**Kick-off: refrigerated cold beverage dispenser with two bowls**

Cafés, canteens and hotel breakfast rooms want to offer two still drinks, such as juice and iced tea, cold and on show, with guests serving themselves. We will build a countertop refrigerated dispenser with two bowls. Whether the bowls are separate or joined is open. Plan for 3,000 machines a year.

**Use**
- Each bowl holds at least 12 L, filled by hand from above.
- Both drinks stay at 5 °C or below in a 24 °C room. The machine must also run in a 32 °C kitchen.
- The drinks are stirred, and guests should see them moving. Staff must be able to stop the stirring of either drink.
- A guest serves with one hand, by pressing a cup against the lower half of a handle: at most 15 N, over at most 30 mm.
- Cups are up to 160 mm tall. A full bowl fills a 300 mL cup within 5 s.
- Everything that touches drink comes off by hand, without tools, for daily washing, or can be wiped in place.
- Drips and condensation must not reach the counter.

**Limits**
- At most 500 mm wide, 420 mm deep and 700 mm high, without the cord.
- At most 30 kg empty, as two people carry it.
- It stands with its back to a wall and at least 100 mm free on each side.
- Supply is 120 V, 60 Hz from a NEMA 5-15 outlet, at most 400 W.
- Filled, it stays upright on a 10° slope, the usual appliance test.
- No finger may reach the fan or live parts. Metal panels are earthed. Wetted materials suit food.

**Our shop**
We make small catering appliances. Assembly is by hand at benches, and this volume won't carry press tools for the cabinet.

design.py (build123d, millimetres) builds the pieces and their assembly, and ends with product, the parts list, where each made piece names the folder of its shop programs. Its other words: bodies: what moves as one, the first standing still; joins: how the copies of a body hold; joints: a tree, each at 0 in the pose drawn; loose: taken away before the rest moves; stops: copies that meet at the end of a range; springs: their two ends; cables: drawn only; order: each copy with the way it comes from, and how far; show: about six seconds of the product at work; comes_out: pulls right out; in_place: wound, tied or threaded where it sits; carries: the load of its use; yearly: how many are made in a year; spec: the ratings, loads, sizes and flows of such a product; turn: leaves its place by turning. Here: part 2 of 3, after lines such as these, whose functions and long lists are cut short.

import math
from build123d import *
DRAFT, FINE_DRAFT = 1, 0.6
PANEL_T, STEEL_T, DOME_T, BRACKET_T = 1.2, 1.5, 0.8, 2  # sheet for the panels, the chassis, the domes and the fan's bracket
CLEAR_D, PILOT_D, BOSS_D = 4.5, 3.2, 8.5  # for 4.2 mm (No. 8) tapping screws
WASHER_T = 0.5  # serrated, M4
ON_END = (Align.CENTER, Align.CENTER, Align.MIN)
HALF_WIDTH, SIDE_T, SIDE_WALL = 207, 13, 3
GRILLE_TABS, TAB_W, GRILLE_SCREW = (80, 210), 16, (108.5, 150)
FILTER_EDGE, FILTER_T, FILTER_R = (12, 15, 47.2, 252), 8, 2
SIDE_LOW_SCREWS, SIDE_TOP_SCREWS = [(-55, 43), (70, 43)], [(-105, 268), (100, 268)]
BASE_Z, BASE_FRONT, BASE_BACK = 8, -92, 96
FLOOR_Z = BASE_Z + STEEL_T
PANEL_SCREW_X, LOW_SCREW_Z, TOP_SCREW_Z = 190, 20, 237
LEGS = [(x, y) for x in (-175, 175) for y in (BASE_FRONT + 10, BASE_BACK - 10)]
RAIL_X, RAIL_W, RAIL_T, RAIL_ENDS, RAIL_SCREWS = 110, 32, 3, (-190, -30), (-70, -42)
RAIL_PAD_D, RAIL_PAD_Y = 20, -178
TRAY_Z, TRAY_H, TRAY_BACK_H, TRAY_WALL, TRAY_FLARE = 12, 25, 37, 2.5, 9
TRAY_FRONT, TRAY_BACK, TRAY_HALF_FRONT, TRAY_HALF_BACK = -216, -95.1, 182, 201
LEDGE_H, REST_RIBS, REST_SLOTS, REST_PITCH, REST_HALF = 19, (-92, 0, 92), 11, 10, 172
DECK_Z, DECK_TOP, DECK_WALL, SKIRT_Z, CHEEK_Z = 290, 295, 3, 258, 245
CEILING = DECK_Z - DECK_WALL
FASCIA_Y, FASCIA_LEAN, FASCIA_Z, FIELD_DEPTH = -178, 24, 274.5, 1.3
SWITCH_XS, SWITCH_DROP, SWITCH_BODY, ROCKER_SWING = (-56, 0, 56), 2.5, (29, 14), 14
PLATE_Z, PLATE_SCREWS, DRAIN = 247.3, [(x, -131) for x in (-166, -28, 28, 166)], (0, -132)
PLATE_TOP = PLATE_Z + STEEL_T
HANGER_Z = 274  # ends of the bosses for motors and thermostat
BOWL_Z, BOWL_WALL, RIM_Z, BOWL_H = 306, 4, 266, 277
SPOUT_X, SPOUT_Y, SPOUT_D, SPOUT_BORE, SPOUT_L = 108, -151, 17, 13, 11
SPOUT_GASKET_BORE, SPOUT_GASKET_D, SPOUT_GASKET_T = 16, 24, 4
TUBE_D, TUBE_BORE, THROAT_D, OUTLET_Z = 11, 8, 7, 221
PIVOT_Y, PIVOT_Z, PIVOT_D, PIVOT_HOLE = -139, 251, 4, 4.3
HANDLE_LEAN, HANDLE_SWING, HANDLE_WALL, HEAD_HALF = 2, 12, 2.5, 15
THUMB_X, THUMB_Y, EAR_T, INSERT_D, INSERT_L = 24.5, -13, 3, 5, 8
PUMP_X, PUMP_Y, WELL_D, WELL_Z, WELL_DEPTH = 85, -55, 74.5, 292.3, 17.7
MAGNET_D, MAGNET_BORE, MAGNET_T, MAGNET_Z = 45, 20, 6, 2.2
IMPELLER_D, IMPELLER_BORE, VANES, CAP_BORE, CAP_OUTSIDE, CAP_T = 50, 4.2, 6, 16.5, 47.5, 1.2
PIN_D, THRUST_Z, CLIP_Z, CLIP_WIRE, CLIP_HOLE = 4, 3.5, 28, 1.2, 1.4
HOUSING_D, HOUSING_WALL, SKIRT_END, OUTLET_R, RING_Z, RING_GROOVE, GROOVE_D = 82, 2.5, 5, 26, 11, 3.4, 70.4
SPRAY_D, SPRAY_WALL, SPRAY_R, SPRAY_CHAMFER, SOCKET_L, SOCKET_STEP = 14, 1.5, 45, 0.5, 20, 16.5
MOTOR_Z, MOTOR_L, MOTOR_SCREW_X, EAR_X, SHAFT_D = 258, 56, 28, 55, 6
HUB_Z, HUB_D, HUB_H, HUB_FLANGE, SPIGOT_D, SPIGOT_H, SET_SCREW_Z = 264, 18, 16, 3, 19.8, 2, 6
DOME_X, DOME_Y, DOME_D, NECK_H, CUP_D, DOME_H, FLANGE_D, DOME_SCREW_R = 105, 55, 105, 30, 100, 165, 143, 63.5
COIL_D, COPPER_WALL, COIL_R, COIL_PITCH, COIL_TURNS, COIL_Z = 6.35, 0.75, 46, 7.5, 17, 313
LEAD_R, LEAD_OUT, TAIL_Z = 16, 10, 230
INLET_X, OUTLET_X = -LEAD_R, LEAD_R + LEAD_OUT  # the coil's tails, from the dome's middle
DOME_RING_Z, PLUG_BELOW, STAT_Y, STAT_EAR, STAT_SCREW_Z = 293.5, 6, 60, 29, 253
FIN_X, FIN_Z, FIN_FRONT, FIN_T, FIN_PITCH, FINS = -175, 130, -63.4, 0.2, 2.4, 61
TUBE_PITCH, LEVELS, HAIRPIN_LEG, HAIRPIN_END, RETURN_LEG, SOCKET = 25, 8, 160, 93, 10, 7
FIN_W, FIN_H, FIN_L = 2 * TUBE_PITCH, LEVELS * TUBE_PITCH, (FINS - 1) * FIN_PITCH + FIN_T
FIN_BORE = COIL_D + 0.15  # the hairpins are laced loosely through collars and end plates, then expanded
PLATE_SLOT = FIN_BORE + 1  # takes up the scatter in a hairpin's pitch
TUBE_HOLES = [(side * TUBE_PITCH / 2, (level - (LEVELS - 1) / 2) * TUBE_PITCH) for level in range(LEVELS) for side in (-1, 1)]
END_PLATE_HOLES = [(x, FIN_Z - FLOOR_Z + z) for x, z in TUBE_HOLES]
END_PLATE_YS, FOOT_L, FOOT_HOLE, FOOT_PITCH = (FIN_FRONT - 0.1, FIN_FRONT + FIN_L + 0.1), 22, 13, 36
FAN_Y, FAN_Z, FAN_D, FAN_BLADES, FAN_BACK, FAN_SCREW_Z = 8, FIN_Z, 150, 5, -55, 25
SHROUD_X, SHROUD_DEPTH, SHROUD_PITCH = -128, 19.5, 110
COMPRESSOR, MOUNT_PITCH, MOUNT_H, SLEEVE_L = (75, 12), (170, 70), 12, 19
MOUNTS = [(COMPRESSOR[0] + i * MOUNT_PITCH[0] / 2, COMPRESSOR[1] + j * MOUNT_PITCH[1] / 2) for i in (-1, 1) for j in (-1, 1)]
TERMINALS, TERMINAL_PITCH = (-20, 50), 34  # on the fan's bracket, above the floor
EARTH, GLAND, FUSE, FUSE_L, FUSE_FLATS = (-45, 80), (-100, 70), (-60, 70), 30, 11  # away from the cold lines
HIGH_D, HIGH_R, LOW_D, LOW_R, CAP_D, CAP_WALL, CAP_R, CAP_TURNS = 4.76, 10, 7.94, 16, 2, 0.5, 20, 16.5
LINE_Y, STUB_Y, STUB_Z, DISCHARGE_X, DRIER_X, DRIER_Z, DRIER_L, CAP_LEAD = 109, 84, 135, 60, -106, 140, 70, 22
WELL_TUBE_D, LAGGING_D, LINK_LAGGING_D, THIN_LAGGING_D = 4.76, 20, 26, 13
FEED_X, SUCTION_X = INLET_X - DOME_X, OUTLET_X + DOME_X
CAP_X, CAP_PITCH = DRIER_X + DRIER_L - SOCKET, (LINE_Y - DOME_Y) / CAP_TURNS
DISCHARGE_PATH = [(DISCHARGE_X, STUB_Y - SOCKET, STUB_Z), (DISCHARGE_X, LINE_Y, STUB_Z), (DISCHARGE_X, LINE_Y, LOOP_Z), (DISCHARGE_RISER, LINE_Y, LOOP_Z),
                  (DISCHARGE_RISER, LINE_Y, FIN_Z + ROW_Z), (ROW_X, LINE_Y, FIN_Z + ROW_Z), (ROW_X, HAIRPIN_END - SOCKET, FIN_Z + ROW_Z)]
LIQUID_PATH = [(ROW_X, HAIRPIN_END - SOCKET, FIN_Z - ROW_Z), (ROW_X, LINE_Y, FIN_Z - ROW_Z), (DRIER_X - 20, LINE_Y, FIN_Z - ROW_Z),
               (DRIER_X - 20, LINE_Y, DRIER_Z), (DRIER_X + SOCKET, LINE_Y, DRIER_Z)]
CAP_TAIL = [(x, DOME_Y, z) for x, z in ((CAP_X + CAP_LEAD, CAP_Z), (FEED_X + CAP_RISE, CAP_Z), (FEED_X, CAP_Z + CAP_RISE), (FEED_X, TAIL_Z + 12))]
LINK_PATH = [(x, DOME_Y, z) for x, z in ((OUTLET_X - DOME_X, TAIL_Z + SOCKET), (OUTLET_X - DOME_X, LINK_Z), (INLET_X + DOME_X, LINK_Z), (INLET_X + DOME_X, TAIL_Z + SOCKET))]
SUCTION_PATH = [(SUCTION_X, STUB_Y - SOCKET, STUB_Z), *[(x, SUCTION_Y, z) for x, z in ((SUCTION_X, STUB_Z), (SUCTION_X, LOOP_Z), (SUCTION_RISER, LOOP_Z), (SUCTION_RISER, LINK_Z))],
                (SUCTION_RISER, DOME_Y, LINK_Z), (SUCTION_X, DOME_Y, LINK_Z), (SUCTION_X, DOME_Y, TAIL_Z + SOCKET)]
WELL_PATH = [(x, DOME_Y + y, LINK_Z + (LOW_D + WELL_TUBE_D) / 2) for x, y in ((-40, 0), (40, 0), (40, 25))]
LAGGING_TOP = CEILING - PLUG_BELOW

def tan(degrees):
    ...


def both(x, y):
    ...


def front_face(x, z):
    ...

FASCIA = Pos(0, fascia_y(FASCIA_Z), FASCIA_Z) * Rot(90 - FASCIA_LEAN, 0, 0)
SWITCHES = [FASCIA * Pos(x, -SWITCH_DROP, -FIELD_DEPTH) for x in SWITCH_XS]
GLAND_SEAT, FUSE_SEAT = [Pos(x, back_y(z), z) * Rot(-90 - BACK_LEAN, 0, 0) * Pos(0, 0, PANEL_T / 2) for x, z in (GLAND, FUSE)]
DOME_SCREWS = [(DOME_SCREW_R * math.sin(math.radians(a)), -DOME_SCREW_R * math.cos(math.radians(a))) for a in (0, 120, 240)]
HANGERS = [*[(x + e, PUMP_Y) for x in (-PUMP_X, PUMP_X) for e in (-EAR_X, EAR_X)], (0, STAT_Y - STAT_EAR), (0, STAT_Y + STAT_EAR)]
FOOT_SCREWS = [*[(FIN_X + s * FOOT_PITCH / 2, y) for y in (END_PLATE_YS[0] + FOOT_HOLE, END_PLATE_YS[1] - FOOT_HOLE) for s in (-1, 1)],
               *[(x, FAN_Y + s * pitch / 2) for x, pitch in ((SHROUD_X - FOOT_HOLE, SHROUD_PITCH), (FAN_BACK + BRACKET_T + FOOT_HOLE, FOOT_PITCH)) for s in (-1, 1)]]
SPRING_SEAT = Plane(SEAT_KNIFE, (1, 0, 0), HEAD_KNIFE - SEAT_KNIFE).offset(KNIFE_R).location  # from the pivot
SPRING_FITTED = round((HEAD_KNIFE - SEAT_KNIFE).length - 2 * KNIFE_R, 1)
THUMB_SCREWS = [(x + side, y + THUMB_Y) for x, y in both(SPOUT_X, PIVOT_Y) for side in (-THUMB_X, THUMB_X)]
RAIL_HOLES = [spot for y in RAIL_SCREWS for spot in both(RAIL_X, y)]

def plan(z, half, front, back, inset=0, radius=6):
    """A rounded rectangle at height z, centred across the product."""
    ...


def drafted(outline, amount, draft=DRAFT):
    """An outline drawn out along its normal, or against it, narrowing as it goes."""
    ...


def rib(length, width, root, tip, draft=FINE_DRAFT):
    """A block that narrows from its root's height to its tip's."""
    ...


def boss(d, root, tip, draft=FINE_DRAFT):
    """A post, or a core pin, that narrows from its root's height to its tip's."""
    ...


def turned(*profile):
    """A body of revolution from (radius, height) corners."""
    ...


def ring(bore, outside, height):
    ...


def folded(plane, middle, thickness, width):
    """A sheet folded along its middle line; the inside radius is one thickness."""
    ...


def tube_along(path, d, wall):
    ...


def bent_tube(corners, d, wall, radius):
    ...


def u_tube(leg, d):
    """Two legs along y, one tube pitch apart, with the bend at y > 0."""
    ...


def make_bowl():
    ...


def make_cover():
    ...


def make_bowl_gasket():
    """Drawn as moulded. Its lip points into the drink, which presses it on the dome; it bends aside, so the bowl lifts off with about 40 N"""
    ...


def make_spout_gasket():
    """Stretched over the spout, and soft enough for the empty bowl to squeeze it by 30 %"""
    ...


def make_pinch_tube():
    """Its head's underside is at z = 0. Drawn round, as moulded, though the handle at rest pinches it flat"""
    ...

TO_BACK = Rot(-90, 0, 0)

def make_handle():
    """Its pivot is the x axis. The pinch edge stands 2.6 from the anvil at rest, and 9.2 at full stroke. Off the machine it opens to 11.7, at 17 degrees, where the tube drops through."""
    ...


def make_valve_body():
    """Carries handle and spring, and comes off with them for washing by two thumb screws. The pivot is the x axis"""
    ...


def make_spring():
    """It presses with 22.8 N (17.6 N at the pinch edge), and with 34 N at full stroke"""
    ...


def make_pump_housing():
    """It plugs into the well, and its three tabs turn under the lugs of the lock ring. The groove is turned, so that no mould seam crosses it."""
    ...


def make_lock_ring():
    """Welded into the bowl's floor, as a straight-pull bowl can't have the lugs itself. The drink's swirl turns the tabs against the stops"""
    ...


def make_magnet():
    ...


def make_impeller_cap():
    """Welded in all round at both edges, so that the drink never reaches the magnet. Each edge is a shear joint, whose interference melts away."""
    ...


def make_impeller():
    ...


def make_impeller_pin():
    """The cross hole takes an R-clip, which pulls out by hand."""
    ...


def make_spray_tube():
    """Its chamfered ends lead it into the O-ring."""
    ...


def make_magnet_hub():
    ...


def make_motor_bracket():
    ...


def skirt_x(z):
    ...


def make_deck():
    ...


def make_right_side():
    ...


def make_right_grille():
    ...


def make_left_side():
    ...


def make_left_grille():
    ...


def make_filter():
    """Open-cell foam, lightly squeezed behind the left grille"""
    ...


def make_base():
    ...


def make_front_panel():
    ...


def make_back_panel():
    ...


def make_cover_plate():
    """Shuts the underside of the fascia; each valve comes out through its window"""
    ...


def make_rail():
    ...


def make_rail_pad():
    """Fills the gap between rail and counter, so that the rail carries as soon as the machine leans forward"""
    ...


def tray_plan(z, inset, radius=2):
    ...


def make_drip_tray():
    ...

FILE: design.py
def make_cup_rest():
    middle, lift = (TRAY_FRONT + TRAY_BACK) / 2, Pos(0, 0, TRAY_H - LEDGE_H)
    with BuildPart() as rest:
        extrude(tray_plan(TRAY_H, 5), 3)
        add(drafted(tray_plan(TRAY_H, 5), LEDGE_H - TRAY_H))
        with BuildPart(mode=Mode.SUBTRACT):
            extrude(lift.inverse() * tray_plan(TRAY_H, 7.2), TRAY_H - LEDGE_H, taper=DRAFT)
            with BuildSketch(Plane.XY.offset(TRAY_H)):
                stops = [-REST_HALF, *REST_RIBS, REST_HALF]
                for left, right in zip(stops, stops[1:]):
                    with Locations(((left + right) / 2, middle)), GridLocations(0, REST_PITCH, 1, REST_SLOTS):
                        Rectangle(right - left - 4, 4)
            extrude(amount=3)
            with Locations(*[(x, middle) for x in REST_RIBS]):
                add(rib(2.2, 130, TRAY_H, LEDGE_H), mode=Mode.SUBTRACT)
    return rest.part


# Evaporator

def dome_section(flange_d):
    """Half a section: a narrow cup for the coil above the neck on which the gasket seals."""
    cup, neck, top, low = (CUP_D - DOME_T) / 2, (DOME_D - DOME_T) / 2, DOME_H - DOME_T / 2, -DOME_T / 2
    with BuildSketch(Plane.XZ) as section:
        with BuildLine():
            FilletPolyline((0, top), (cup, top), (cup, NECK_H + 6), (neck, NECK_H), (neck, low), (flange_d / 2, low), radius=[7, 6, 6, 3.6])
        trace(line_width=DOME_T)
    return section.sketch


def make_dome():
    with BuildPart() as dome:
        revolve(dome_section(FLANGE_D))
        with Locations(*DOME_SCREWS):
            Hole(CLEAR_D / 2)
    return dome.part


def make_coil():
    """Both ends turn in to the middle and hang down side by side."""
    rise, low = COIL_PITCH * COIL_TURNS, TAIL_Z - COIL_Z
    with BuildLine() as path:
        FilletPolyline((0, -OUTLET_X, low), (0, -OUTLET_X, 0), (COIL_R, -OUTLET_X, 0), (COIL_R, 0, 0), radius=LEAD_R)
        Helix(COIL_PITCH, rise, COIL_R)
        TangentArc((COIL_R, 0, rise), (COIL_R - LEAD_R, LEAD_R, rise), tangent=(0, 1, 0))
        FilletPolyline((COIL_R - LEAD_R, LEAD_R, rise), (0, LEAD_R, rise), (0, LEAD_R, low), radius=LEAD_R)
    return tube_along(path.wire(), COIL_D, COPPER_WALL)


def make_insulation():
    with BuildPart() as plug:
        add(boss(DOME_D - 0.5, -PLUG_BELOW, 13, DRAFT))
        with Locations((INLET_X, 0), (OUTLET_X, 0)):  # slit, so that it slips over the coil's tails once they are brazed
            Hole(3)
            with Locations((0, -DOME_D / 4)):
                add(rib(2.5, DOME_D / 2, -PLUG_BELOW, 13), mode=Mode.SUBTRACT)
    return plug.part


# Condenser and refrigerant lines

def make_fin_pack():
    """Plate fins, each with collars that reach the next."""
    with BuildPart() as pack:
        Box(FIN_W, FIN_H, FIN_L, align=ON_END)
        with Locations(*TUBE_HOLES):
            Hole(FIN_BORE / 2)
        with BuildSketch():
            Rectangle(FIN_W + 2, FIN_H + 2)
            with Locations(*TUBE_HOLES):
                Circle(FIN_BORE / 2 + FIN_T, mode=Mode.SUBTRACT)
        gap = extrude(amount=FIN_PITCH - FIN_T, mode=Mode.PRIVATE)
        with Locations(*[(0, 0, FIN_T + k * FIN_PITCH) for k in range(FINS - 1)]):
            add(gap, mode=Mode.SUBTRACT, clean=False)
    return pack.part


def make_hairpin():
    return u_tube(HAIRPIN_LEG, COIL_D)


def make_return_bend():
    return u_tube(RETURN_LEG, HIGH_D)


def angle(width, height, foot_pitch, t=STEEL_T):
    """An upright sheet against y = 0, with a foot toward +y that takes two tapping screws."""
    with BuildPart() as sheet:
        add(folded(Plane.YZ, [(-t / 2, height), (-t / 2, t / 2), (FOOT_L, t / 2)], t, width))
        with Locations(*both(foot_pitch / 2, FOOT_HOLE)):
            Hole(PILOT_D / 2)
    return sheet.part


def make_end_plate():
    """Each hairpin has a round hole for one leg and a slot for the other."""
    with BuildPart() as plate:
        add(angle(FIN_W + 4, FIN_Z + FIN_H / 2 - FLOOR_Z, FOOT_PITCH))
        with BuildSketch(Plane.XZ):
            with Locations(*END_PLATE_HOLES[::2]):
                Circle(FIN_BORE / 2)
            with Locations(*END_PLATE_HOLES[1::2]):
                SlotOverall(PLATE_SLOT, FIN_BORE)
        extrude(amount=STEEL_T, mode=Mode.SUBTRACT)
        Box(16, 2 * FOOT_L, 24, mode=Mode.SUBTRACT)  # room for a leg's nut
    return plate.part

def make_shroud():
    """A box that closes on the fins and the floor; the fan's blades stand half through its opening."""
    face, top, half, wing = -STEEL_T / 2, FIN_Z + FIN_H / 2 - FLOOR_Z, FIN_L / 2, FAN_D / 2 + 12
    with BuildPart() as shroud:
        add(folded(Plane.YZ, [(-SHROUD_DEPTH - 1.5, top), (face, top), (face, STEEL_T / 2), (-SHROUD_DEPTH, STEEL_T / 2)], STEEL_T, FIN_L - 2))
        add(folded(Plane.XY.offset(top / 2), [(-half, 0.7 - SHROUD_DEPTH), (-wing, face), (wing, face), (half, 0.7 - SHROUD_DEPTH)], STEEL_T, top - 9))
        with Locations(Pos(0, 0, FAN_Z - FLOOR_Z) * TO_BACK):
            Hole(FAN_D / 2 + 2.5, 3)
        with Locations(*[(x, y, STEEL_T) for x, y in both(SHROUD_PITCH / 2, -FOOT_HOLE)]):
            Hole(PILOT_D / 2, 2)
    return shroud.part


def make_fan_bracket():
    with BuildPart() as bracket:
        add(angle(80, FAN_Z + FAN_SCREW_Z + 10 - FLOOR_Z, FOOT_PITCH, BRACKET_T))
        with Locations(*[Pos(0, 0, FAN_Z - FLOOR_Z + z) * TO_BACK for z in (-FAN_SCREW_Z, FAN_SCREW_Z)]):
            Hole(CLEAR_D / 2)
        with Locations(Pos(TERMINALS[0], 0, TERMINALS[1]) * TO_BACK), GridLocations(0, TERMINAL_PITCH, 1, 2):
            Hole(PILOT_D / 2)
    return bracket.part


def make_discharge_line():
    return bent_tube(DISCHARGE_PATH, HIGH_D, COPPER_WALL, HIGH_R)


def make_liquid_line():
    return bent_tube(LIQUID_PATH, HIGH_D, COPPER_WALL, HIGH_R)


def make_capillary():
    with BuildLine() as path:
        Line((CAP_X, LINE_Y, DRIER_Z), (CAP_X + CAP_LEAD, LINE_Y, DRIER_Z))
        with Locations(Plane((CAP_X + CAP_LEAD, LINE_Y, DRIER_Z + CAP_R), (0, 0, -1), (0, -1, 0))):
            add(Edge.make_helix(CAP_PITCH, LINE_Y - DOME_Y, CAP_R))
        FilletPolyline(*CAP_TAIL, radius=HIGH_R)
    return tube_along(path.wire(), CAP_D, CAP_WALL)


def make_link_line():
    return bent_tube(LINK_PATH, LOW_D, COPPER_WALL, LOW_R)


def make_suction_line():
    return bent_tube(SUCTION_PATH, LOW_D, COPPER_WALL, LOW_R)


def make_feeler_well():
    """Takes the thermostat's feeler. It lies on the line between the two coils, and so answers to both drinks alike."""
    return bent_tube(WELL_PATH, WELL_TUBE_D, COPPER_WALL, HIGH_R)


# Closed-cell foam tape, wound on all cold copper up to the plugs in the domes

def lagging(corners, d):
    return bent_tube(corners, d, (d - LOW_D) / 2 - 0.05, LOW_R)


def make_feed_lagging():
    """It starts halfway up the capillary's climb, and stays thin until it has passed the fan and its shroud."""
    start, low, thin = (Vector(CAP_TAIL[1]) + Vector(CAP_TAIL[2])) / 2, TAIL_Z - 6, THIN_LAGGING_D / 2
    with BuildPart() as tape:
        add(bent_tube([start, CAP_TAIL[2], (FEED_X, DOME_Y, low)], THIN_LAGGING_D, thin - CAP_D / 2 - 0.05, HIGH_R))
        with Locations((FEED_X, DOME_Y)):
            add(turned((3.45, low), (thin, low), (thin, TAIL_Z + 2), (LAGGING_D / 2, TAIL_Z + 6), (LAGGING_D / 2, LAGGING_TOP), (3.45, LAGGING_TOP)))
    return tape.part

def make_link_lagging():
    with BuildPart() as tape:
        add(lagging([(*LINK_PATH[0][:2], LAGGING_TOP), *LINK_PATH[1:-1], (*LINK_PATH[-1][:2], LAGGING_TOP)], LINK_LAGGING_D))
        add(bent_tube(WELL_PATH, WELL_TUBE_D + 0.6, WELL_TUBE_D / 2 + 0.3, HIGH_R), mode=Mode.SUBTRACT)
    return tape.part


def make_suction_lagging():
    return lagging([(SUCTION_X, STUB_Y + 0.5, STUB_Z), *SUCTION_PATH[1:-1], (SUCTION_X, DOME_Y, LAGGING_TOP)], LAGGING_D)


# Bought units

def make_compressor():
    """Its feet have the usual 170 x 70 pattern; z = 0 is their underside."""
    stubs = [(DISCHARGE_X, HIGH_D), (SUCTION_X, LOW_D)]
    with BuildPart() as unit:
        extrude(plan(2, 80, -70, 70, 0, 65), 156)
        fillet(unit.edges().group_by(Axis.Z)[-1], 40)
        fillet(unit.edges().group_by(Axis.Z)[0], 25)
        extrude(plan(0, 98, -48, 48, 0, 13), 3)
        with GridLocations(*MOUNT_PITCH, 2, 2):
            Hole(8, 4)
        with Locations((88, 0, 75)):  # cover over the relay and overload
            Box(44, 50, 50)
        with Locations(Pos(-60, 0, 120) * Rot(0, -90, 0)):  # charging tube, pinched shut and brazed
            Cylinder(COIL_D / 2, 45, align=ON_END)
        for x, d in stubs:
            with Locations(Pos(x - COMPRESSOR[0], STUB_Y - COMPRESSOR[1], STUB_Z - FLOOR_Z - MOUNT_H) * Rot(90, 0, 0)):
                Cylinder(d / 2 + 0.9, 40, align=ON_END)
                Cylinder(d / 2 + 0.05, SOCKET, align=ON_END, mode=Mode.SUBTRACT)
    return unit.part


def make_grommet():
    return turned((4.5, 0), (12, 0), (12, MOUNT_H), (8, MOUNT_H), (8, MOUNT_H + 3), (9.5, MOUNT_H + 3), (9, SLEEVE_L), (4.5, SLEEVE_L))


def make_drier():
    a, b, end = HIGH_D / 2 + 0.05, CAP_D / 2 + 0.05, DRIER_L
    return turned((a, 0), (a + 1, 0), (a + 1, 8), (9.5, 16), (9.5, end - 18), (b + 1, end - 8), (b + 1, end), (b, end),
                  (b, end - 9), (8.5, end - 19), (8.5, 17), (a, 9))


def make_reducer():
    bore, r = CAP_D / 2 + 0.05, COIL_D / 2 - COPPER_WALL - 0.045
    return turned((bore, -5), (r + 1, -5), (r + 1, 0), (r, 0), (r, SOCKET), (bore, SOCKET))


def make_motor(screws):
    """Shaded-pole motor with two M4 holes; its shaft leaves at z = 0."""
    with BuildPart() as motor:
        add(turned((0, -MOTOR_L), (36, -MOTOR_L), (40, -MOTOR_L + 4), (40, -4), (36, 0), (SHAFT_D / 2 + 0.03, 0), (SHAFT_D / 2 + 0.03, -30), (0, -30)))
        with Locations(*screws):
            Hole(2, 9)
    return motor.part


def make_pump_shaft():
    with BuildPart() as shaft:
        add(turned((0, -30), (SHAFT_D / 2 - 0.02, -30), (SHAFT_D / 2 - 0.02, 23), (0, 23)))
        with Locations((0, SHAFT_D - 0.5, 16)):  # flat for the set screw
            Box(SHAFT_D, SHAFT_D, 16, mode=Mode.SUBTRACT)
    return shaft.part


def make_fan():
    with BuildPart() as fan:
        add(turned((0, -30), (SHAFT_D / 2 - 0.02, -30), (SHAFT_D / 2 - 0.02, 10), (18, 10), (18, 26), (0, 26)))
        for k in range(FAN_BLADES):
            with BuildSketch(Plane(Rot(0, 0, k * 360 / FAN_BLADES) * Pos(0, 0, 18) * Rot(22, 0, 0))):
                Polygon((12, -9), (60, -28), (FAN_D / 2 - 3, -18), (FAN_D / 2, 0), (FAN_D / 2 - 3, 18), (60, 28), (12, 9), align=None)
            extrude(amount=0.5, both=True)
    return fan.part


def make_switch():
    with BuildPart() as switch:
        Box(32, 17, 1.5, align=ON_END)
        with Locations((0, 0, -9)):
            Box(*SWITCH_BODY, 18)
        with Locations(*[(x, 0, FIELD_DEPTH - DECK_WALL - 1.05) for x in (-14.5, 14.5)]):  # barbs
            Box(1.2, 6, 2)
        with Locations(*[(x, 0, -21) for x in (-7, 7)]):  # 6.3 mm tabs
            Box(0.8, 6.3, 6)
        Box(27.6, 12.6, 10, mode=Mode.SUBTRACT)
    return switch.part


def make_rocker():
    """Its pivot is the y axis."""
    with BuildPart() as rocker:
        with BuildSketch(Plane.XZ):
            heel = -5 + 13 * tan(ROCKER_SWING / 2)
            Polygon((0, -4.96), (13, heel + 0.04), (13, 6), (4.5, 3.5), (-4.5, 3.5), (-13, 6), (-13, heel + 0.04), align=None)
        extrude(amount=6.1, both=True)
    return rocker.part


def make_thermostat():
    with BuildPart() as stat:
        extrude(plan(0, 9, -STAT_EAR - 6, STAT_EAR + 6, 0, 3), -STEEL_T)
        extrude(plan(0, 17, -20, 20, 0, 2), -32)
        with Locations((0, -STAT_EAR), (0, STAT_EAR)):
            Hole(CLEAR_D / 2)
        with Locations(Pos(0, 20, STAT_SCREW_Z - HANGER_Z) * TO_BACK):  # setting screw
            Cylinder(3, 5, align=ON_END)
    return stat.part


def make_terminal_block():
    with BuildPart() as block:
        Box(44, 20, 3, align=ON_END)
        Box(24, 20, 16, align=ON_END)
        with Locations(*both(TERMINAL_PITCH / 2, 0)):
            Hole(CLEAR_D / 2)
    return block.part


def make_fuse_holder():
    with BuildPart() as holder:
        add(turned((0, -FUSE_L), (5, -FUSE_L), (5, -10), (6, -10), (6, 0), (8, 0), (8, 3), (6.5, 3), (6, 11), (0, 11)))
        with Locations(*[(x, 0, -5) for x, _ in both(FUSE_FLATS / 2 + 1, 0)]):
            Box(2, 12, 10, mode=Mode.SUBTRACT)
    return holder.part


def make_plug():
    """NEMA 5-15P"""
    with BuildPart() as plug:
        extrude(plan(0, 13, 0, 32, 0, 5), 24)
        with Locations(*[(x, 40, 17) for x in (-6.35, 6.35)]):
            Box(1.5, 16, 6.35)
        with Locations(Pos(0, 32, 5.1) * TO_BACK):
            Cylinder(2.4, 19, align=ON_END)
    return plug.part


def make_leg():
    return turned((0, 0), (9, 0), (10, BASE_Z), (3, BASE_Z), (3, BASE_Z + 10), (0, BASE_Z + 10))


# Standard parts

def make_screw(d, length, tip=0.5):
    """Pan head with a cross recess."""
    with BuildPart() as screw:
        add(turned((0, -length), (d / 2 - tip / 2, -length), (d / 2, tip - length), (d / 2, 0), (4, 0), (4, 1.6), (2.6, 3.1), (0, 3.1)))
        with Locations((0, 0, 3.1)), PolarLocations(0, 2, 0, 180):
            Box(4.4, 1, 3, mode=Mode.SUBTRACT)
    return screw.part


def make_nut(d, flats, height):
    with BuildPart() as nut:
        with BuildSketch():
            RegularPolygon(flats / 2, 6, major_radius=False)
            Circle(d / 2, mode=Mode.SUBTRACT)
        extrude(amount=height)
    return nut.part


def make_bolt(length):
    with BuildPart() as bolt:
        add(make_nut(6, 10, 4))
        add(turned((0, -length), (3, -length), (3, 4), (0, 4)))
    return bolt.part


def make_pivot_pin():
    return ring(3, PIVOT_D + 0.06, 36)


def make_r_clip():
    """Its straight leg lies along y, and its bowed leg snaps round the pin at the origin."""
    r = (PIN_D + CLIP_WIRE) / 2
    with BuildLine() as path:
        Line((0, 8), (0, -14))
        TangentArc((0, -14), (5.5, -12), tangent=(0, -1))
        Spline((5.5, -12), (2, -4), (r, 0), (1.8, 3.5), (4, 8), tangents=(path.edges()[-1] % 1, (0.6, 0.8)))
    return tube_along(path.wire(), CLIP_WIRE, CLIP_WIRE)


def make_insert():
    return turned((2, -INSERT_L), (INSERT_D / 2, -INSERT_L), (INSERT_D / 2, 0), (2, 0))


def make_thumb_screw():
    return turned((0, -12), (2, -12), (2, 0), (8, 0), (8, 3), (7.5, 3.5), (0, 3.5))


def make_gland():
    with BuildPart() as gland:
        add(turned((4.5, -8), (8, -8), (8, 7), (10.6, 7), (10.6, 20), (7.6, 25), (4.5, 25)))
        add(make_nut(10, 19, 3.5))
    return gland.part


if __name__ == "__main__":
    DOWN = Rot(180, 0, 0)
    RIGHT, LEFT = Plane.YZ.offset(HALF_WIDTH).location, Plane.YZ.offset(-HALF_WIDTH).location
    OUTWARD = [(LEFT, -1), (RIGHT, 1)]
    domes = [Pos(x, y, CEILING) for x, y in both(DOME_X, DOME_Y)]
    wells = [Pos(x, y, WELL_Z) for x, y in both(PUMP_X, PUMP_Y)]
    outlets = [well * Pos(0, OUTLET_R, WELL_DEPTH + HOUSING_WALL) for well in wells]
    motors = [Pos(x, y, MOTOR_Z) for x, y in both(PUMP_X, PUMP_Y)]
    hubs = [Pos(x, y, HUB_Z) for x, y in both(PUMP_X, PUMP_Y)]
    pivots = [Pos(x, y, PIVOT_Z) for x, y in both(SPOUT_X, PIVOT_Y)]
    spouts = [Pos(x, y, BOWL_Z) for x, y in both(SPOUT_X, SPOUT_Y)]
    mounts = [Pos(x, y, FLOOR_Z) for x, y in MOUNTS]
    levels = [FIN_Z + z for _, z in TUBE_HOLES[::2]]
    fan_axis = Pos(FAN_BACK - MOTOR_L, FAN_Y, FAN_Z) * Rot(0, -90, 0)
    fan_screws = [fan_axis * Pos(x, 0, -MOTOR_L - BRACKET_T) * DOWN for x in (-FAN_SCREW_Z, FAN_SCREW_Z)]
    motor_screws = [m * Pos(*spot, STEEL_T) for m in motors for spot in both(MOTOR_SCREW_X, 0)]
    facing_right = Rot(0, 0, -90)
    fan_bracket = Pos(FAN_BACK + BRACKET_T, FAN_Y, FLOOR_Z) * facing_right
    terminals = fan_bracket * Pos(TERMINALS[0], 0, TERMINALS[1]) * TO_BACK * Rot(0, 0, 90)

    def facing(side, way, spot, z):
        """A screw's place on a side panel, z out from its inner face, with its head turned out."""
        return side * Pos(*spot, way * z) * Rot(90 - 90 * way, 0, 0)

    def each(places, piece):
        return [place * piece for place in places]

    tapping, long_tapping, machine_screw = make_screw(4.2, 9.5, 3.4), make_screw(4.2, 13, 3.4), make_screw(4, 8)

    assembly = Compound(children=[
        Location() * make_base(),  # Base-1
        *each([Pos(*spot) for spot in LEGS], make_leg()),  # Leg
        *each([Pos(*spot, FLOOR_Z) for spot in LEGS], make_nut(6, 10, 7)),  # Leg nut
        *each([Pos(x, 0, BASE_Z - RAIL_T) for x in (-RAIL_X, RAIL_X)], make_rail()),  # Rail
        *each([Pos(*spot, BASE_Z - RAIL_T) * DOWN for spot in RAIL_HOLES], tapping),  # Rail screw
        *each([Pos(*spot) for spot in both(RAIL_X, RAIL_PAD_Y)], make_rail_pad()),  # Rail pad
        Pos(FIN_X, FIN_FRONT, FIN_Z) * TO_BACK * make_fin_pack(),  # Fin pack-1
        *each([Pos(FIN_X, y, FLOOR_Z) * Rot(0, 0, a) for y, a in zip(END_PLATE_YS, (0, 180))], make_end_plate()),  # End plate
        *each([Pos(FIN_X, HAIRPIN_END - HAIRPIN_LEG, z) * Rot(0, 0, 180) for z in levels], make_hairpin()),  # Hairpin
        *each([Pos(FIN_X + (k % 2 - 0.5) * TUBE_PITCH, HAIRPIN_END - SOCKET + RETURN_LEG, z + TUBE_PITCH / 2) * Rot(0, 90, 0)
               for k, z in enumerate(levels[:-1])], make_return_bend()),  # Return bend
        Pos(SHROUD_X, FAN_Y, FLOOR_Z) * facing_right * make_shroud(),  # Shroud-1
        fan_bracket * make_fan_bracket(),  # Fan bracket-1
        *each([Pos(*spot, BASE_Z) * DOWN for spot in FOOT_SCREWS], tapping),  # Foot screw
        fan_axis * make_motor([(x, 0, 9 - MOTOR_L) for x in (-FAN_SCREW_Z, FAN_SCREW_Z)]),  # Fan motor-1
        fan_axis * make_fan(),  # Fan-1
        *each([*motor_screws, *fan_screws, Pos(*EARTH, FLOOR_Z)], ring(4.3, 8, WASHER_T)),  # Lock washer
        *each([s * Pos(0, 0, WASHER_T) for s in fan_screws], machine_screw),  # Fan screw
        Pos(*COMPRESSOR, FLOOR_Z + MOUNT_H) * make_compressor(),  # Compressor-1
        *each(mounts, make_grommet()),  # Grommet
        *each(mounts, ring(6.4, 9, SLEEVE_L)),  # Mount sleeve
        *each([m * Pos(0, 0, -STEEL_T) * DOWN for m in mounts], make_bolt(35)),  # Mount bolt
        *each([m * Pos(0, 0, SLEEVE_L) for m in mounts], ring(6.6, 22, 2)),  # Mount washer
        *each([m * Pos(0, 0, SLEEVE_L + 2) for m in mounts], make_nut(6, 10, 7)),  # Mount nut
        Location() * make_discharge_line(),  # Discharge line-1
        Location() * make_liquid_line(),  # Liquid line-1
        Pos(DRIER_X, LINE_Y, DRIER_Z) * Rot(0, 90, 0) * make_drier(),  # Drier-1
        Location() * make_capillary(),  # Capillary-1
        Pos(FEED_X, DOME_Y, TAIL_Z - 0.1) * make_reducer(),  # Reducer-1
        Location() * make_link_line(),  # Link line-1
        Location() * make_feeler_well(),  # Feeler well-1
        Location() * make_suction_line(),  # Suction line-1
        Location() * make_feed_lagging(),  # Feed lagging-1
        Location() * make_link_lagging(),  # Link lagging-1
        Location() * make_suction_lagging(),  # Suction lagging-1
        terminals * make_terminal_block(),  # Terminal block-1
        *each([terminals * Pos(*spot, 3) for spot in both(TERMINAL_PITCH / 2, 0)], tapping),  # Terminal screw
        Pos(*EARTH, BASE_Z) * DOWN * make_screw(4, 16),  # Earth stud-1
        *each([Pos(*EARTH, FLOOR_Z + WASHER_T + z) for z in (0, 3.2)], make_nut(4, 7, 3.2)),  # Earth nut
        LEFT * make_left_side(),  # Left side-1
        RIGHT * make_right_side(),  # Right side-1
        *each([facing(*side, spot, SIDE_WALL) for side in OUTWARD for spot in SIDE_LOW_SCREWS], tapping),  # Side screw
        Location() * make_deck(),  # Deck-1
        *each([facing(*side, (y, z), skirt_x(z) - HALF_WIDTH - DECK_WALL) * DOWN for side in OUTWARD for y, z in SIDE_TOP_SCREWS], long_tapping),  # Deck screw
        *each(domes, make_dome()),  # Dome
        *each([d * Pos(0, 0, COIL_Z - CEILING) * Rot(0, 0, 90) for d in domes], make_coil()),  # Coil
        *each(domes, make_insulation()),  # Insulation
        *each([d * Pos(*spot, -DOME_T) * DOWN for d in domes for spot in DOME_SCREWS], long_tapping),  # Dome screw
        *each([d * Pos(0, 0, DOME_RING_Z - CEILING) for d in domes], Torus(DOME_D / 2 + 1, 1)),  # Dome ring
        *each(motors, make_motor(both(MOTOR_SCREW_X, 0))),  # Pump motor
        *each(motors, make_pump_shaft()),  # Pump shaft
        *each(motors, make_motor_bracket()),  # Motor bracket
        *each([s * Pos(0, 0, WASHER_T) for s in motor_screws], machine_screw),  # Motor screw

        *each(hubs, make_magnet_hub()),  # Magnet hub
        *each([h * Pos(0, 0, HUB_H) for h in hubs], make_magnet()),  # Drive magnet
        *each([h * Pos(0, SHAFT_D / 2 + 5.5, SET_SCREW_Z) * TO_BACK for h in hubs], turned((0, -6), (1.5, -6), (2, -5.5), (2, 0), (0, 0))),  # Set screw
        Pos(0, STAT_Y, HANGER_Z) * make_thermostat(),  # Thermostat-1
        *each([Pos(*spot, HANGER_Z - STEEL_T) * DOWN for spot in HANGERS], long_tapping),  # Hanger screw
        *each(SWITCHES, make_switch()),  # Switch
        *each([s * Rot(0, -ROCKER_SWING / 2, 0) for s in SWITCHES], make_rocker()),  # Rocker
        Location() * make_cover_plate(),  # Cover plate-1
        *each([Pos(*spot, PLATE_Z) * DOWN for spot in PLATE_SCREWS], long_tapping),  # Plate screw
        *each([Pos(*spot, PLATE_TOP) * DOWN for spot in THUMB_SCREWS], make_insert()),  # Valve insert
        *each(pivots, make_valve_body()),  # Valve body
        *each([p * Rot(-HANDLE_LEAN, 0, 0) for p in pivots], make_handle()),  # Handle
        *each([p * Rot(0, 90, 0) * Pos(0, 0, -18) for p in pivots], make_pivot_pin()),  # Pivot pin
        *each([p * SPRING_SEAT for p in pivots], make_spring()),  # Spring
        *each([Pos(*spot, PLATE_Z - EAR_T) * DOWN for spot in THUMB_SCREWS], make_thumb_screw()),  # Thumb screw
        Location() * make_front_panel(),  # Front panel-1
        *each([front_face(*spot) for z in (LOW_SCREW_Z, TOP_SCREW_Z) for spot in both(PANEL_SCREW_X, z)], tapping),  # Front screw
        Location() * make_back_panel(),  # Back panel-1
        *each([Pos(x, BASE_BACK + PANEL_T, z) * TO_BACK for x, z in both(PANEL_SCREW_X, LOW_SCREW_Z)], tapping),  # Back screw
        GLAND_SEAT * make_gland(),  # Gland-1
        GLAND_SEAT * Pos(0, 0, -PANEL_T - 8) * make_nut(16, 24, 8),  # Gland nut-1
        FUSE_SEAT * make_fuse_holder(),  # Fuse holder-1
        FUSE_SEAT * Pos(0, 0, -PANEL_T - 6) * make_nut(12, 18, 6),  # Fuse nut-1
        Pos(FUSE[0], 260, 0) * make_plug(),  # Plug-1
        LEFT * Pos(0, 0, -SIDE_WALL - FILTER_T) * make_filter(),  # Filter-1
        LEFT * make_left_grille(),  # Left grille-1
        RIGHT * make_right_grille(),  # Right grille-1
        *each([facing(*side, GRILLE_SCREW, SIDE_T) for side in OUTWARD], make_screw(4.2, 19, 3.4)),  # Grille screw

        Pos(0, 0, BOWL_Z) * make_bowl(),  # Bowl-1
        *each([d * Pos(0, 0, BOWL_Z - CEILING) for d in domes], make_bowl_gasket()),  # Bowl gasket
        *each([s * Pos(0, 0, -SPOUT_GASKET_T) for s in spouts], make_spout_gasket()),  # Spout gasket
        *each([s * Pos(0, 0, BOWL_WALL) for s in spouts], make_pinch_tube()),  # Pinch tube
        *each(wells, make_lock_ring()),  # Lock ring
        *each(wells, make_pump_housing()),  # Pump housing
        *each([w * Pos(0, 0, RING_Z) for w in wells], Torus(36.25, 1.25)),  # Pump ring
        *each(wells, make_impeller()),  # Impeller
        *each([w * Pos(0, 0, MAGNET_Z) for w in wells], make_magnet()),  # Impeller magnet
        *each([w * Pos(0, 0, MAGNET_Z - CAP_T) for w in wells], make_impeller_cap()),  # Impeller cap
        *each(wells, make_impeller_pin()),  # Impeller pin
        *each([w * Pos(0, 0, CLIP_Z + CLIP_WIRE / 2) for w in wells], make_r_clip()),  # Pin clip
        *each([o * Pos(0, 0, SOCKET_STEP + 1) for o in outlets], Torus(SPRAY_D / 2 + 1, 1)),  # Tube ring
        *each(outlets, make_spray_tube()),  # Spray tube
        Pos(0, 0, BOWL_Z + BOWL_H) * make_cover(),  # Cover-1
        Pos(0, 0, TRAY_Z) * make_drip_tray(),  # Drip tray-1
        Pos(0, 0, TRAY_Z) * make_cup_rest(),  # Cup rest-1
    ])

CLEAR, WHITE, SILICONE, STAINLESS, ZINC = "clear", "#eeeae0 plastic", "#f4f4f0 plastic", "stainless steel", "zinc steel"
MADE = {  # material, finish
    ("copolyester", CLEAR): ["Bowl", "Cover", "Lock ring", "Pump housing", "Spray tube"],
    ("silicone", SILICONE): ["Bowl gasket", "Pinch tube"],
    ("foam", SILICONE): ["Spout gasket"],  # closed-cell silicone sponge
    ("ABS", WHITE): ["Handle", "Valve body", "Drip tray", "Cup rest", "Left grille", "Right grille"],
    ("ABS V0", WHITE): ["Deck", "Left side", "Right side"],
    ("PP", "grey plastic"): ["Impeller", "Impeller cap"],
    ("foam", "grey foam"): ["Filter", "Insulation"],
    ("stainless steel 304", STAINLESS): ["Front panel", "Back panel", "Cover plate", "Dome", "Impeller pin", "Spring"],
    ("galvanised steel DX51D", ZINC): ["Base", "Rail", "End plate", "Shroud", "Fan bracket", "Motor bracket"],
    ("sintered steel", "blackened steel"): ["Magnet hub"],
    ("aluminium 1050-H14", "aluminium"): ["Fin pack"],
    ("copper", "copper"): ["Hairpin", "Return bend", "Coil", "Discharge line", "Liquid line", "Capillary", "Link line", "Suction line", "Feeler well"],
}
PUMP_MOTOR = "shaded-pole motor 120 V 60 Hz 25 W 1550 rpm with thermal protector"  # the impeller takes about 0.016 N m; the magnets slip near 0.06
FAN_MOTOR = "fan motor 120 V 60 Hz 20 W 2600 rpm with thermal protector and 150 mm blade"
SWITCH, RING_MAGNET = "snap-in rocker switch 125 V 16 A", "ferrite ring magnet 45 x 20 x 6, 6 poles"
BOUGHT = {
    "TAPPING 4.2x9.5": ["Rail screw", "Foot screw", "Terminal screw", "Side screw", "Front screw", "Back screw"],
    "TAPPING 4.2x13": ["Deck screw", "Dome screw", "Hanger screw", "Plate screw"],
    "TAPPING 4.2x19": ["Grille screw"], "ISO7045 M4x8": ["Fan screw", "Motor screw"],
    "ISO7045 M4x16": ["Earth stud"], "ISO4032 M4": ["Earth nut"], "ISO4026 M4x6": ["Set screw"],  # the set screw has a locking patch
    "ISO4017 M6x35": ["Mount bolt"], "INSERT M4x8": ["Valve insert"], "ISO7040 M6": ["Mount nut", "Leg nut"],
    "ORING 70x2.5": ["Pump ring"], "ORING 14x2": ["Tube ring"], "ORING 105x2": ["Dome ring"],
    "GLAND M16": ["Gland"], "ISO4035 M16x1.5": ["Gland nut"], "ISO4035 M12x1": ["Fuse nut"],
}


def m4_holes(spots, top):
    return [{"male": False, "d": 4, "pitch": 0.7, "from": [x, y, top], "to": [x, y, top - 9]} for x, y in spots]


def unit(name, finish, material, grams, **more):
    return {"bought": name, "finish": finish, "material": material, "grams": grams, **more}


PIECES = {
    **{name: {"folder": name.lower().replace(" ", "_"), "material": material, "finish": finish} for (material, finish), names in MADE.items() for name in names},
    **{name: {"bought": standard} for standard, names in BOUGHT.items() for name in names},
    "Compressor": unit("hermetic compressor R134a 0.2 hp 120 V 60 Hz 250 W with start relay and overload protector", "black paint", "steel", 8500),
    "Grommet": unit("compressor mounting grommet 24 x 19", "black rubber", "rubber", 8),
    "Rail pad": unit("self-adhesive rubber pad 20 x 5", "black rubber", "rubber", 2),
    "Drier": unit("copper filter drier 19 x 70", "copper", "copper", 28),
    "Reducer": unit("copper reducing bush 4.76 to 2", "copper", "copper", 3),
    "Fan motor": unit(FAN_MOTOR, ZINC, "steel", 900, threads=m4_holes(both(FAN_SCREW_Z, 0), 9 - MOTOR_L)),
    "Fan": unit(FAN_MOTOR, "aluminium", "aluminium", 150),
    "Pump motor": unit(PUMP_MOTOR, ZINC, "steel", 1140, threads=m4_holes(both(MOTOR_SCREW_X, 0), 0)),
    "Pump shaft": unit(PUMP_MOTOR, "steel", "steel", 12),
    "Drive magnet": unit(RING_MAGNET, "dark grey", "ferrite", 38),
    "Impeller magnet": unit(RING_MAGNET, "dark grey", "ferrite", 38),
    "Switch": unit(SWITCH, "light grey plastic", "PA6", 8),
    "Rocker": unit(SWITCH, WHITE, "PA6", 2),
    "Thermostat": unit("capillary thermostat 125 V 16 A, on at 4 C, off at -2 to -10 C", ZINC, "steel", 80),
    "Terminal block": unit("two-pole terminal block 250 V 16 A", "black plastic", "PA6", 20),
    "Fuse holder": unit("panel fuse holder M12 with slow fuse 5 x 20, 250 V 10 A", "black plastic", "PA6", 5,
                        threads=[{"male": True, "d": 12, "pitch": 1, "from": [0, 0, 0], "to": [0, 0, -10]}]),
    "Mount sleeve": unit("steel spacer sleeve 9 x 6.4 x 19", ZINC, "steel", 5),
    "Mount washer": unit("extra large washer ISO 7094 for M6, 6.6 x 22 x 2", ZINC, "steel", 5.4),
    "Pin clip": unit("R-clip 1.2 x 25 for a 4 mm pin", STAINLESS, "stainless steel 304", 0.5, flexible=True),
    "Thumb screw": unit("knurled thumb screw DIN 653 M4 x 12", STAINLESS, "stainless steel 304", 6.5,
                        threads=[{"male": True, "d": 4, "pitch": 0.7, "from": [0, 0, 0], "to": [0, 0, -12]}]),
    **{f"{line} lagging": unit("self-adhesive closed-cell foam insulating tape 3 x 50", "black foam", "foam", grams) for line, grams in (("Feed", 2), ("Link", 11), ("Suction", 8))},
    "Lock washer": unit("serrated lock washer DIN 6798 for M4", ZINC, "steel", 0.15),
    "Pivot pin": unit("light-duty coiled spring pin ISO 8751 4 x 36", STAINLESS, "stainless steel 304", 1.6),
    "Plug": unit("mains plug NEMA 5-15P on its three-core cord", "black plastic", "PVC", 40),
    "Leg": unit("rubber foot 20 x 8 with M6 stud", "black rubber", "steel", 10,  # rubber on a steel stud
                threads=[{"male": True, "d": 6, "pitch": 1, "from": [0, 0, BASE_Z], "to": [0, 0, BASE_Z + 10]}]),
}
PIECES["Pinch tube"]["tube"] = TUBE_D
PIECES["Magnet hub"]["threads"] = [{"male": False, "d": 4, "pitch": 0.7, "from": [0, HUB_D / 2, SET_SCREW_Z], "to": [0, SHAFT_D / 2, SET_SCREW_Z]}]
for name in ("Pump ring", "Tube ring", "Dome ring"):
    PIECES[name].update(material="silicone", finish=SILICONE)
for name in ("Grille screw", "Front screw", "Plate screw"):
    PIECES[name].update(material="stainless steel 304", finish=STAINLESS)


def copies(name, count, first=1):
    return [f"{name}-{k}" for k in range(first, first + count)]


def put(names, way, travel=40):
    return {"put": [names] if isinstance(names, str) else names, "from": list(way), "travel": travel}


def led(names, *path):
    return {"put": [names] if isinstance(names, str) else names, "path": [list(move) for move in path]}


def group(name, first, *steps):
    return {"group": name, "steps": [{"put": [first] if isinstance(first, str) else first}, *steps]}


def hinge(name, at, axis, **more):
    return {"name": name, "type": "hinge", "on": "frame", "moves": name, "at": list(at), "axis": list(axis), **more}


def spring_point(side, along):
    return list((Pos(side * SPOUT_X, PIVOT_Y, PIVOT_Z) * SPRING_SEAT * Pos(0, 0, along)).position)


def wire(colour, *points, d=2.4):
    ways = [Vector(b) - Vector(a) for a, b in zip([points[0], *points], [*points[1:], points[-1]])]
    return {"d": d, "finish": colour, "through": [["frame", list(p), list(way.normalized())] for p, way in zip(points, ways)]}


UP, BELOW, AHEAD, BEHIND, ON_LEFT, ON_RIGHT = (0, 0, 1), (0, 0, -1), (0, -1, 0), (0, 1, 0), (-1, 0, 0), (1, 0, 0)
FASCIA_PLANE = Plane(FASCIA)
SIDES = [(1, "left", -1), (2, "right", 1)]
HAIRPINS, RETURN_BENDS = copies("Hairpin", LEVELS), copies("Return bend", LEVELS - 1)
CIRCUIT = ["Hairpin-1", "Liquid line-1", "Drier-1", "Capillary-1", "Reducer-1", "Coil-1", "Link line-1", "Coil-2", "Suction line-1",
           "Compressor-1", "Discharge line-1", HAIRPINS[-1]]

# Wiring: the live core feeds three switches through the fuse; the outer ones run the pumps, the middle one the fan and, by the thermostat,
# the compressor. The steel panels and the fan are earthed through their screws, the domes through the copper lines
LIVE, NEUTRAL = [(FAN_BACK + BRACKET_T + 16, FAN_Y - TERMINALS[0], FLOOR_Z + TERMINALS[1] + z) for z in (-6, 6)]
STUD, INLET = (EARTH[0], EARTH[1] + 3.5, FLOOR_Z + WASHER_T + 3.2), tuple((GLAND_SEAT * Pos(0, 0, -12)).position)
FUSE_IN, FUSE_OUT = [tuple((FUSE_SEAT * Pos(x, 0, z)).position) for x, z in ((0, -FUSE_L), (5, -20))]
FEED, LOAD = [[tuple((s * Pos(x, 0, -24)).position) for s in SWITCHES] for x in (-7, 7)]
STAT_IN, STAT_OUT = [(x, STAT_Y - 12, HANGER_Z - 32) for x in (-8, 8)]
MOTOR_END, BOX_TOP, FAN_TOP = MOTOR_Z - MOTOR_L, FLOOR_Z + MOUNT_H + 100, FAN_Z + 40
CABLES = [
    wire("black rubber", (FUSE[0], 260, 12), (-65, 225, 14), (-98, 175, 60), tuple((GLAND_SEAT * Pos(0, 0, 25)).position), INLET, d=8),
    wire("black plastic", INLET, (-90, 90, 82), (-68, 78, 78), FUSE_IN),
    wire("black plastic", FUSE_OUT, (-40, 92, 64), (-27, 58, 54), (-28, 34, 53), LIVE),
    wire("white plastic", INLET, (-90, 85, 62), (-45, 68, 63), (-28, 44, 66), NEUTRAL),
    wire("green plastic", INLET, (-88, 92, 50), (-52, 88, 25), STUD),
    wire("black plastic", LIVE, (-27, 18, 60), (-24, 0, 130), (-20, -30, 200), (-14, -95, 250), (-14, -140, 260), FEED[1]),
    wire("black plastic", FEED[1], (-20, -154, 268), (-50, -154, 268), FEED[0]),
    wire("black plastic", FEED[1], (4, -154, 270), (38, -154, 268), FEED[2]),
    wire("red plastic", LOAD[1], (14, -140, 260), (10, -60, 245), (-6, 30, 232), STAT_IN),
    wire("red plastic", STAT_IN, (-20, 34, 226), (-64, 12, 192), (-72, FAN_Y, FAN_TOP)),
    wire("red plastic", STAT_OUT, (25, 34, 226), (150, 18, 190), (172, 4, 150), (172, 2, BOX_TOP)),
    wire("white plastic", (-88, FAN_Y, FAN_TOP), (-76, 22, 184), (-40, 26, 174), (-27, 28, 110), NEUTRAL),
    wire("white plastic", (172, 22, BOX_TOP), (168, 26, 165), (130, 28, 188), (10, 28, 186), (-18, 32, 140), (-24, 32, 85), NEUTRAL),
    wire("green plastic", (-17, STAT_Y - 12, HANGER_Z - 20), (-30, 35, 226), (-33, 40, 150), (-36, 56, 80), (-42, 76, 30), STUD),
    wire("green plastic", (180, 37, BOX_TOP - 40), (172, 68, 45), (120, 82, 22), (0, 86, 20), STUD),
    *[cable for _, _, s in SIDES for cable in (
        wire("red plastic", LOAD[1 + s], (42 * s, -130, 260), (34 * s, -100, 248), (38 * s, -75, 196), (66 * s, -62, 192), (72 * s, -60, MOTOR_END)),
        wire("white plastic", (PUMP_X * s, PUMP_Y, MOTOR_END), (70 * s, -42, 190), (20 * s - 20, -16, 186), (3 * s - 25, 24, 140), (3 * s - 25, 22, 85), NEUTRAL),
        wire("green plastic", (PUMP_X * s, PUMP_Y + 25, MOTOR_END), (70 * s, -15, 191), (20 * s - 22, 14, 184), (3 * s - 28, 40, 130), (3 * s - 34, 62, 60), STUD))],
    # no wire, but the thermostat's feeler tube, pushed to the end of its well
    wire("copper", (17, STAT_Y + 10, 255), (34, 92, 245), (40, 100, 220), WELL_PATH[2], (40, DOME_Y + 10, WELL_PATH[2][2]), d=2),
]

product = {
    "name": "Twin refrigerated beverage dispenser",
    "yearly": 3000,
    "pieces": PIECES,
    "bodies": {
        "frame": ["Base-1"],  # with the bowl and pump heads, which lift off for cleaning
        "fan": ["Fan-1"], "cover": ["Cover-1"], "tray": ["Drip tray-1", "Cup rest-1"],
        **{f"{side} handle": [f"Handle-{k}", f"Pivot pin-{k}"] for k, side, _ in SIDES},
        # each impeller runs on a pin of its own, in step with its motor until it jams and the magnets slip
        **{f"{side} pump": [f"{name}-{k}" for name in ("Pump shaft", "Magnet hub", "Set screw", "Drive magnet", "Impeller", "Impeller magnet", "Impeller cap")] for k, side, _ in SIDES},
        **{f"switch {k}": [f"Rocker-{k}"] for k in (1, 2, 3)},
    },
    "joins": [
        *[[hairpin, plate, "crimp"] for hairpin in HAIRPINS for plate in ("Fin pack-1", *copies("End plate", 2))],  # swaged from inside by an expander; drawn as laced
        *[[bend, hairpin, "solder"] for k, bend in enumerate(RETURN_BENDS) for hairpin in HAIRPINS[k:k + 2]],  # brazed by torch
        *[[a, b, "solder"] for a, b in zip(CIRCUIT, CIRCUIT[1:])],  # brazed by torch
        ["Feeler well-1", "Link line-1", "solder"], *[[insert, "Deck-1", "press"] for insert in copies("Valve insert", 4)],
        ["Feed lagging-1", "Capillary-1", "glue"], ["Link lagging-1", "Link line-1", "glue"], ["Suction lagging-1", "Suction line-1", "glue"],
        *[[f"Switch-{k}", "Deck-1", "snap"] for k in (1, 2, 3)],
        *[[f"{a}-{k}", b if b[-1] == "1" else f"{b}-{k}", how] for k in (1, 2) for a, b, how in (
            ("Coil", "Dome", "solder"), ("Insulation", "Dome", "press"), ("Drive magnet", "Magnet hub", "glue"), ("Rail pad", "Rail", "glue"),
            ("Impeller magnet", "Drive magnet", "magnet"),  # they never touch: the field drives through deck and bowl, 8.5 mm
            ("Impeller", "Impeller magnet", "overmould"), ("Pivot pin", "Handle", "press"), ("Pin clip", "Impeller pin", "clamp"),
            ("Impeller cap", "Impeller", "weld"), ("Lock ring", "Bowl-1", "weld"),  # ultrasonic
            # soft seals, which grip by their squeeze and pull off by hand
            ("Bowl gasket", "Bowl-1", "snap"), ("Bowl gasket", "Dome", "press"), ("Spout gasket", "Bowl-1", "press"), ("Pinch tube", "Bowl-1", "press"),
            ("Pump ring", "Bowl-1", "press"), ("Tube ring", "Pump housing", "press"), ("Tube ring", "Spray tube", "press"),
            ("Dome ring", "Dome", "press"), ("Dome ring", "Deck-1", "press"))],
        ["Cup rest-1", "Drip tray-1", "rests"],
    ],
    "joints": [
        *[hinge(f"{side} handle", (s * SPOUT_X, PIVOT_Y, PIVOT_Z), ON_RIGHT, range=[0, HANDLE_SWING]) for _, side, s in SIDES],
        *[hinge(f"{side} pump", (s * PUMP_X, PUMP_Y, MOTOR_Z), UP) for _, side, s in SIDES],
        hinge("fan", (FAN_BACK, FAN_Y, FAN_Z), ON_LEFT),
        *[hinge(f"switch {k}", seat.position, FASCIA_PLANE.y_dir, range=[0, ROCKER_SWING], holds_by=[f"Rocker-{k}", f"Switch-{k}"]) for k, seat in enumerate(SWITCHES, 1)],
        {"name": "cover", "type": "slide", "on": "frame", "moves": "cover", "at": [0, 0, BOWL_Z + BOWL_H], "axis": UP, "range": [0, 80], "loose": True},
        {"name": "tray", "type": "slide", "on": "frame", "moves": "tray", "at": [0, TRAY_BACK, BASE_Z], "axis": AHEAD, "range": [0, 100], "comes_out": True},
    ],
    "stops": [
        *[{"joint": f"{side} handle", "at": HANDLE_SWING, "between": [f"Handle-{k}", "Front panel-1"]} for k, side, _ in SIDES],
        {"joint": "tray", "at": 0, "between": ["Drip tray-1", "Front panel-1"]},
    ],
    "springs": [{"copy": f"Spring-{k}", "from": ["frame", spring_point(s, 0)], "to": [f"{side} handle", spring_point(s, SPRING_FITTED)]} for k, side, s in SIDES],
    "cables": CABLES,
    "order": [
        {"put": ["Base-1"]}, put(copies("Leg", 4), BELOW), put(copies("Leg nut", 4), UP), put(copies("Rail", 2), BELOW), put(copies("Rail screw", 4), BELOW), put(copies("Rail pad", 2), BELOW),

        # the hairpins go in loose, and are expanded before the return bends go on
        group("condenser", "Fin pack-1", put("End plate-1", AHEAD), put("End plate-2", BEHIND), put(HAIRPINS, AHEAD, 180), put(RETURN_BENDS, BEHIND)),
        put("@condenser", UP, 60), put("Shroud-1", UP, 240),
        group("fan unit", ["Fan motor-1", "Fan-1"], put("Fan bracket-1", ON_RIGHT), put(copies("Lock washer", 2, 5), ON_RIGHT), put(copies("Fan screw", 2), ON_RIGHT),
              put("Terminal block-1", ON_RIGHT), put(copies("Terminal screw", 2), ON_RIGHT)),
        led("@fan unit", (40, 0, 0), (0, 0, 240)), put(copies("Foot screw", 8), BELOW),
        group("compressor", "Compressor-1", put(copies("Grommet", 4), BELOW), put(copies("Mount sleeve", 4), BELOW)), put("@compressor", UP, 240),
        put(copies("Mount bolt", 4), BELOW), *[led([f"Mount washer-{k}", f"Mount washer-{k + 2}"], (0, 0, 16), (0, y, 0)) for k, y in ((1, -80), (2, 60))], put(copies("Mount nut", 4), UP, 220),
        put("Liquid line-1", BEHIND, 40), led("Drier-1", (12, 0, 0), (0, 40, 0)),
        led("Capillary-1", (10, 0, 0), (0, 0, 8), (0, 30, 0), (0, 0, 5)), put("Reducer-1", UP), put(["Discharge line-1", "Suction line-1"], BEHIND, 70),
        put("Earth stud-1", BELOW), *[led(name, (0, 0, 30), (0, 60, 0)) for name in ("Lock washer-7", "Earth nut-1", "Earth nut-2")],
        # the whole circuit is brazed and tested in the open, with the domes in a jig, before any foam or housing goes on
        *[group(f"{side} dome", f"Dome-{k}", put(f"Coil-{k}", BELOW, 180)) for k, side, _ in SIDES],
        group("evaporator", "Link line-1", put("Feeler well-1", UP), put("@left dome", UP), put("@right dome", UP)), put("@evaporator", UP, 100),
        led(copies("Insulation", 2), (0, 0, -43.5), (0, 130, 0)), *[{"put": [f"{line} lagging-1"], "in_place": "wound"} for line in ("Feed", "Link", "Suction")],
        put("Left side-1", ON_LEFT), put("Right side-1", ON_RIGHT), put(copies("Side screw", 2), ON_LEFT), put(copies("Side screw", 2, 3), ON_RIGHT),
